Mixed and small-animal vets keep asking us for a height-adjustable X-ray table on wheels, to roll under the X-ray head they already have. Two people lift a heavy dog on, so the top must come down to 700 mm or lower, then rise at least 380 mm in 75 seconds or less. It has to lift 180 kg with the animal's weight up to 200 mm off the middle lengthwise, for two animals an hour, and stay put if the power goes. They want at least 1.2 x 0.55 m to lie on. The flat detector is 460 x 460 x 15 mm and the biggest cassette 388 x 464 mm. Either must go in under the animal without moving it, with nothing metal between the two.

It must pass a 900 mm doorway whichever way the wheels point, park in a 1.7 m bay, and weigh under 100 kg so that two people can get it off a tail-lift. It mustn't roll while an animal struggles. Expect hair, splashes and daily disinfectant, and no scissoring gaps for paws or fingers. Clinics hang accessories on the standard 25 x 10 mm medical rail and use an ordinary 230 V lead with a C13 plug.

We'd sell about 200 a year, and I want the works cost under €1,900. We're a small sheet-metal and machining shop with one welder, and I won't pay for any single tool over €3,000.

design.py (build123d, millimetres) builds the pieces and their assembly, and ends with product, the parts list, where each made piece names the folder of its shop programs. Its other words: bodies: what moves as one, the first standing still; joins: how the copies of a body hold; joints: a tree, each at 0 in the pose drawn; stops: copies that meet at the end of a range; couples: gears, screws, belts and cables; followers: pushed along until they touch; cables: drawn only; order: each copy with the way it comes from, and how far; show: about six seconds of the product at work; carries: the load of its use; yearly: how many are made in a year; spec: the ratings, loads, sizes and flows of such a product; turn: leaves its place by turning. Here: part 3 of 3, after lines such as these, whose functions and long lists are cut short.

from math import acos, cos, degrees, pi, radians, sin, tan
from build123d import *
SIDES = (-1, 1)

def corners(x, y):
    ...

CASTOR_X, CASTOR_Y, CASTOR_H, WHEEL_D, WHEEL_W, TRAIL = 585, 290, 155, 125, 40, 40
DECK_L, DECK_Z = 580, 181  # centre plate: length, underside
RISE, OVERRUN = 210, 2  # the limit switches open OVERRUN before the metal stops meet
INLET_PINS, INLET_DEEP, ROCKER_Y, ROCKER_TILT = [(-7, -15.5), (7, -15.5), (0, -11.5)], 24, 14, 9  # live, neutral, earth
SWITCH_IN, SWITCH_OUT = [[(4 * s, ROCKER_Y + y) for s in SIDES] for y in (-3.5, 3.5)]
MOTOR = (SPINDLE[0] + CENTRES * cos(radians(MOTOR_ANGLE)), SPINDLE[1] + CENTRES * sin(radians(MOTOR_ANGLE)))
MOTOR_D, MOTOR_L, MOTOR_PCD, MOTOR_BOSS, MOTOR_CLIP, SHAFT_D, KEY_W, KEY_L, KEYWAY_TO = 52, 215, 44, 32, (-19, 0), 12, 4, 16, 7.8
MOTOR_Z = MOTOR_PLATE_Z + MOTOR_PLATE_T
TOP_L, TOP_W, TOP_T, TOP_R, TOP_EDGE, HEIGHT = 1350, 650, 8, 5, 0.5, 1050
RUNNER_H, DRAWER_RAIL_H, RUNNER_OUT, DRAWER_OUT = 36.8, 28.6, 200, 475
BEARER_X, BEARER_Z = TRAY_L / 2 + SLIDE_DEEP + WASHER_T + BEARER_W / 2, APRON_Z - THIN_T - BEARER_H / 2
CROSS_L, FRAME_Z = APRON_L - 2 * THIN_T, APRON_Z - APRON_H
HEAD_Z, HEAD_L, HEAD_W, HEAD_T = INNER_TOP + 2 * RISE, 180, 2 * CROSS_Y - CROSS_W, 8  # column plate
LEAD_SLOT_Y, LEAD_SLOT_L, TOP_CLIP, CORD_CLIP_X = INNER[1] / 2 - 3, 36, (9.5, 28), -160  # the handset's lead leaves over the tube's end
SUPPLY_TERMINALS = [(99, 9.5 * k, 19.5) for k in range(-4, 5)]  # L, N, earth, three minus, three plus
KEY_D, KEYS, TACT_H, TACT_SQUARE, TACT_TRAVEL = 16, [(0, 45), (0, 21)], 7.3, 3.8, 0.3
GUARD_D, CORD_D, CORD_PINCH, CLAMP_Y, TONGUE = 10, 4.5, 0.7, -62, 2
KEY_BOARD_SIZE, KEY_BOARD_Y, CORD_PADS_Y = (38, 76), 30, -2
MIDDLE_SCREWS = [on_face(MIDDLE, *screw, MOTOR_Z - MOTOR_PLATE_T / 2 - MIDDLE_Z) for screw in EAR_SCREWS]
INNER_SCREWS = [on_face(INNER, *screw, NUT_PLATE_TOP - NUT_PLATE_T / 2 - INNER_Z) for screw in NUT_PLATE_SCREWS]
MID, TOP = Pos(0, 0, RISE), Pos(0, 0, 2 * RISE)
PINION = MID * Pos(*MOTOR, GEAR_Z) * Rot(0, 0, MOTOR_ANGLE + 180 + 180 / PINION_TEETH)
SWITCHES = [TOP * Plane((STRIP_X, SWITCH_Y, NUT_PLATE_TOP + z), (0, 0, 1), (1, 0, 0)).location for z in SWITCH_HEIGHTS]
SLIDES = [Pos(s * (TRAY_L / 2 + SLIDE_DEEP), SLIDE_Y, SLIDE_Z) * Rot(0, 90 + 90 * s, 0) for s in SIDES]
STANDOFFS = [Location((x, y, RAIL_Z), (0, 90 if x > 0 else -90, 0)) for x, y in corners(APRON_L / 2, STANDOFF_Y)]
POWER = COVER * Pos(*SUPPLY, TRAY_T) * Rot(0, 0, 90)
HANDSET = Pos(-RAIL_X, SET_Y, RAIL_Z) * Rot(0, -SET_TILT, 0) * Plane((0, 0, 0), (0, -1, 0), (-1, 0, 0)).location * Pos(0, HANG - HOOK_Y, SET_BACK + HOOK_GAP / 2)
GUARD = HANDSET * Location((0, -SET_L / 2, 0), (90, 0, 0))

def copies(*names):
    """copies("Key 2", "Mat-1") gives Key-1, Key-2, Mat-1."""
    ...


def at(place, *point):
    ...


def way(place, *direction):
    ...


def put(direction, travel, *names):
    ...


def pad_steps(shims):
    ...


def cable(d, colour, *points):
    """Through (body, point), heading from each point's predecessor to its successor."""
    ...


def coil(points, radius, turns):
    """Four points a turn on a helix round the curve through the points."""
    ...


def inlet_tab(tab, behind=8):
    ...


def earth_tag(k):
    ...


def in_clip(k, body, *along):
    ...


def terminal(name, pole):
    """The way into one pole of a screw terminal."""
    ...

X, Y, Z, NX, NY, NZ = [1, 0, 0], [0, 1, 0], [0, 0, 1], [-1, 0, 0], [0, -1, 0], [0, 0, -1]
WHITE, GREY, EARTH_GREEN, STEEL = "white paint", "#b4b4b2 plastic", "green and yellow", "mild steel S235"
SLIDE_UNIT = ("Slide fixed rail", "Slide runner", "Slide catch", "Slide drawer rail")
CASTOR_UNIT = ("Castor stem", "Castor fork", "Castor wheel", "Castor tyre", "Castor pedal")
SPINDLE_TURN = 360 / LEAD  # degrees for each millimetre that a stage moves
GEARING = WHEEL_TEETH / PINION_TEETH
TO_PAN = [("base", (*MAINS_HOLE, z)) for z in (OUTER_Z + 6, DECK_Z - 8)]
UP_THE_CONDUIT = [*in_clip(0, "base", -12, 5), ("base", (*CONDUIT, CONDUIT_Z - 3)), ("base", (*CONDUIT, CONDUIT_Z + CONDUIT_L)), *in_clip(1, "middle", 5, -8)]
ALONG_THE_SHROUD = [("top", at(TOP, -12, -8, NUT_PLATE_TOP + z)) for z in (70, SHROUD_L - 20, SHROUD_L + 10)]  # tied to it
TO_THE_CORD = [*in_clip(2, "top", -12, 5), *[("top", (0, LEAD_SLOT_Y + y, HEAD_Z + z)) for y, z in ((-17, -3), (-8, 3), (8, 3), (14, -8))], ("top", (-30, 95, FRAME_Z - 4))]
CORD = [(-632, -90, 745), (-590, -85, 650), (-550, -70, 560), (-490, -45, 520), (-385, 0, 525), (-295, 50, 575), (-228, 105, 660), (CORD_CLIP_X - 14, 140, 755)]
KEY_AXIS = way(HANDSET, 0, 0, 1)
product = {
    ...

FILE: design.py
    "cables": [
        *[cable(2, colour, inlet_tab(a), inlet_tab((b[0], 0), 9), inlet_tab(b)) for a, b, colour in zip(INLET_PINS, SWITCH_IN, ("brown", "blue"))],  # on flag receptacles
        *[cable(2, colour, inlet_tab(tab), *TO_PAN, ("base", at(POWER, *screw))) for tab, screw, colour in zip(SWITCH_OUT, SUPPLY_TERMINALS, ("brown", "blue"))],
        cable(2, EARTH_GREEN, inlet_tab(INLET_PINS[2]), *TO_PAN, earth_tag(0)),
        cable(2, EARTH_GREEN, earth_tag(0), ("base", (0, -45, DECK_Z - 15)), earth_tag(1)),
        *[cable(2, EARTH_GREEN, earth_tag(k), ("base", at(POWER, *SUPPLY_TERMINALS[2][:2], 40)), ("base", at(POWER, *SUPPLY_TERMINALS[2]))) for k in (1, 2)],
        *[cable(2.6, colour, ("base", at(POWER, *SUPPLY_TERMINALS[8 - 3 * k])), *terminal("supply", k)) for k, colour in enumerate(("red", "black"))],
        # two motor cores of 1 mm2 and a 3.2 mm lead of three cores for the handset, coiled side by side, 17 across; drawn straight and as one
        cable(5.8, "black", *UP_THE_CONDUIT),
        *[cable(2.6, colour, UP_THE_CONDUIT[0], *terminal("motor", k)) for k, colour in enumerate(("red", "black"))],
        *[cable(1.2, "white", UP_THE_CONDUIT[0], *terminal("handset", k)) for k in range(3)],
        *[cable(2.6, colour, UP_THE_CONDUIT[-1], ("middle", at(MID, MOTOR[0], MOTOR[1] + 15 * s, MOTOR_Z + MOTOR_L + 7))) for s, colour in zip(SIDES, ("red", "black"))],
        # the handset's lead is coiled again above the motor; drawn straight
        cable(3.2, "#b4b4b2", UP_THE_CONDUIT[-1], ("middle", at(MID, *MOTOR, MOTOR_Z + MOTOR_L + 15)), ("top", (0, TOP_CLIP[1] - 14, HEAD_Z - 15)), *TO_THE_CORD),
        # COM and NO of each limit switch are spliced into the lead's down or up core, so a broken wire stops the motor
        *[cable(1.2, "white", ("top", at(switch, tab, -9.2, 0)), *ALONG_THE_SHROUD, splice)
          for switch in SWITCHES for tab, splice in ((-8, TO_THE_CORD[0]), (0.8, TO_THE_CORD[2]))],
        # the cord's in-line plug isn't drawn
        cable(CORD_D, "#b4b4b2", ("handset", at(HANDSET, 0, CORD_PADS_Y, 0)), *[("handset", at(GUARD, 0, 0, z)) for z in (0, 40)],
              *[("top", p) for p in coil(CORD, 7, 110)], ("top", (CORD_CLIP_X - 18, 140, FRAME_Z - 25)), *in_clip(3, "top", -6, 6), TO_THE_CORD[-1]),
    ],
    "order": [
        {"put": ["Centre plate-1"]},
        put(NZ, 50, "Base rib 2"), put(Z, 80, "Base beam 2"), put(X, 100, "Seat web-1", "Seat web-4"), put(NX, 100, "Seat web-2", "Seat web-3"),
        put(NZ, 15, "Weld stud 6"),
        *[put(NZ, 30, *[f"{part}-{k}" for part in CASTOR_UNIT]) for k in range(1, 5)],
        *[{"put": [f"Castor nut-{k}"], "path": [[0, 0, 25], [x / 7, 0, 0]]} for k, (x, _) in enumerate(corners(CASTOR_X, CASTOR_Y), 1)],
        {"group": "drive", "steps": [
            {"put": ["Motor plate-1"]},
            put(Z, 20, "Bearing outer ring-1", "Bearing inner ring-1"), put(Z, 10, "Bearing plate-1"), put(Z, 15, "Bearing screw 4"),
            {"group": "motor", "steps": [{"put": ["Gear motor-1", "Motor shaft-1"]}, put(way(PINION, *X), 10, "Parallel key-1")]},
            put(Z, 40, "@motor"), put(NZ, 30, "Motor screw 4"),
            put(NZ, 50, "Geared nut-1"), put(NZ, 25, "Pinion-1"), put(NZ, 10, "Pinion washer-1"), put(NZ, 15, "Pinion screw-1"),
            put(Z, 20, "Hollow spindle-1"), put(NX, 9, "Set screw-1"), put(X, 9, "Set screw-2"),
            put(NZ, 60, "Fixed spindle-1"), put(Z, 280, "Stop washer-1"), put(Z, 290, "Stop screw-1"),
            put(NX, 10, "Trip strip-1"), put(NX, 12, "Strip screw 2"), *[put(Z, 15, name) for name in ("Base clip-2", "Washer-6", "Clip screw-1")],
            {"group": "top nut", "steps": [{"put": ["Nut plate-1"]}, put(NZ, 40, "Top nut-1"), put(NZ, 20, "Top nut screw 4")]},
            put(Z, 90, "@top nut"), put(X, 45, "Stop pin-1"),
            {"group": "switches", "steps": [{"put": ["Switch bracket-1"]}, *[put(X, 15, f"Limit switch-{k}", f"Switch lever-{k}") for k in (1, 2)],
                                            put(NX, 15, "Switch screw 4"), put(X, 10, "Switch nut 4")]},
            put(Z, 80, "@switches"), put(Z, 12, "Bracket screw 2"), put(Z, 50, "Spindle shroud-1"),
            put(Z, 330, "Inner tube-1"), put(NZ, 15, "Plate shim-2"),
            *[put(way(p, *Z), 15, f"Nut plate screw-{k}") for k, p in enumerate(INNER_SCREWS, 1)], *pad_steps(range(8, 16)),
            put(Z, 590, "Middle tube-1"), put(NZ, 15, "Plate shim-1"),
            *[put(way(p, *Z), 20, f"Motor plate screw-{k}") for k, p in enumerate(MIDDLE_SCREWS, 1)], *pad_steps(range(8)),
            {"group": "foot", "steps": [{"put": ["Foot plate-1"]}, put(NZ, 12, "Mains grommet-1"), put(Z, 20, "Conduit-1"),
                                        put(Z, 10, "Inlet hood-1"), put(NZ, 15, "Hood screw 2")]},
            put(NZ, 260, "@foot"), put(NZ, 20, "Spindle washer-1"), put(NZ, 20, "Spindle lock nut-1"),
        ]},
        put(Z, 20, "@drive"), put(Z, 810, "Outer tube-1"), put(NZ, 35, "Foot screw 4"),  # tightened with the column lowered, which centres the spindle
        *[step for name, travel in (("Outer", 470), ("Middle", 260)) for step in (
            {"group": name, "steps": [{"put": [f"{name} collar-1"]}, put(NZ, 15, f"{name} wiper-1")]}, put(Z, travel, f"@{name}"))],
        put(NX, 40, "Mains inlet-1", "Mains rocker-1"), put(NX, 10, "Inlet screw 2"),
        *[put(NZ, 15, name) for name in ("Earth tag-1", "Earth washer-1", "Earth screw-1", "Earth tag-2", "Earth washer-2", "Earth nut-1")],
        *[put(NZ, 15, name) for name in ("Base clip-1", "Washer-5", "Stud nut-5")],
        {"group": "controls", "steps": [
            {"put": ["Control cover-1"]}, put(NZ, 12, "Earth stud-1"), put(Z, 70, "Earth tag-3"), put(Z, 70, "Earth nut-2"),
            put(Z, 70, "Power supply-1"), put(NZ, 5, *copies("Washer 12")[8:]), put(NZ, 10, "Supply screw 4"),
            put(Z, 70, "Board spacer 4"), put(NZ, 10, "Spacer nut 4"), put(Z, 70, "Relay board-1"), put(Z, 70, "Board screw 4")]},
        put(NZ, 45, "@controls"), put(NZ, 15, "Washer 4"), put(NZ, 15, "Stud nut 4"),  # wired with slack, so that the pan comes down to the floor
        {"group": "frame", "steps": [
            {"put": ["Apron-1"]},
            *[put(NZ, 90, f"Bearer-{k}") | {"turn": {"at": [s * BEARER_X, 0, BEARER_Z], "axis": Z, "angle": 20}} for k, s in enumerate(SIDES, 1)],
            put(NZ, 40, "Cross member 2"), put(Z, 60, "Column plate-1"), put(NZ, 10, "Cleat 4"),
            {"group": "stiffener", "steps": [{"put": ["Top stiffener-1"]}, put(NX, 10, "Hanger-1"), put(X, 10, "Hanger-2")]}, put(Z, 25, "@stiffener"),
            *[step for k, place in enumerate(STANDOFFS, 1) for step in (put(way(place, *NZ), 40, f"Rail screw-{k}"), put(way(place, *Z), 40, f"Rail standoff-{k}"))],
            put(NX, 15, "End rail-1"), put(X, 15, "End rail-2"),
            *[put(NZ, 15, name) for name in ("Top clip-1", "Washer-7", "Clip screw-2", "Cord clip-1", "Washer-8", "Clip screw-3")],
        ]},
        put(Z, 40, "@frame"), put(Z, 30, "Head screw 4"),
        *[step for k, place in enumerate(SLIDES) for step in (
            put(way(place, *X), 10, *copies("Slide washer 6")[3 * k:3 * k + 3]), put(NY, 620, *[f"{part}-{k + 1}" for part in SLIDE_UNIT]),
            put(way(place, *X), 20, *copies("Slide screw 6")[3 * k:3 * k + 3]))],
        put(NY, 130, "Tray-1"), put(Z, 2, "Mat-1"), put(Z, 30, "Detector stop-1"),
        put(X, 12, "Tray screw-1", "Tray screw-2", "Thumb screw-1"), put(NX, 12, "Tray screw-3", "Tray screw-4", "Thumb screw-2"),
        put(NY, 10, "Handle-1"), put(Y, 12, "Handle screw 2"),
        put(Z, 25, "Top panel-1"),
        {"group": "handset", "steps": [
            {"put": ["Key board-1"]}, *[put(KEY_AXIS, 10, f"Key switch-{k}", f"Key plunger-{k}") for k in (1, 2)], put(KEY_AXIS, 10, "Key 2"),
            put(way(HANDSET, *NZ), 20, "Handset back-1"), put(KEY_AXIS, 15, "Cord guard-1"), put(KEY_AXIS, 20, "Handset front-1"),
            put(way(HANDSET, *NZ), 25, "Handset screw 6"), put(KEY_AXIS, 5, "Key foil-1")]},
        put(way(HANDSET, *Y), 30, "@handset"),
    ],
    "show": [
        {"move": {"drawer": RUNNER_OUT - DRAWER_OUT, "left runner": -RUNNER_OUT, "right runner": -RUNNER_OUT}, "seconds": 1.2},
        {"move": {"down key": TACT_TRAVEL, "motor": -RISE * SPINDLE_TURN * GEARING}, "seconds": 2},
        {"move": {"down key": 0, "up key": TACT_TRAVEL, "motor": 0}, "seconds": 2},
        {"move": {"up key": 0, "drawer": 0, "left runner": 0, "right runner": 0}, "seconds": 1.2},
    ],
    "carries": [{"on": ["Top panel-1"], "newtons": 2000}, {"on": ["Mat-1"], "newtons": 50}],
    "spec": {
        "size": [None, None, HEIGHT], "grams": 90000, "volts": 230, "watts": 260,
        "loads": [{"on": "Top panel-1", "newtons": 2000, "way": NZ, "at": [250, 0, HEIGHT]}],
        # both screws carry the thrust, each over RISE
        "work": [{"drive": "motor", "by": "motor", "out": "top", "travel": RISE, "newtons": 2 * 2350, "rated": 21000}],
    },
}
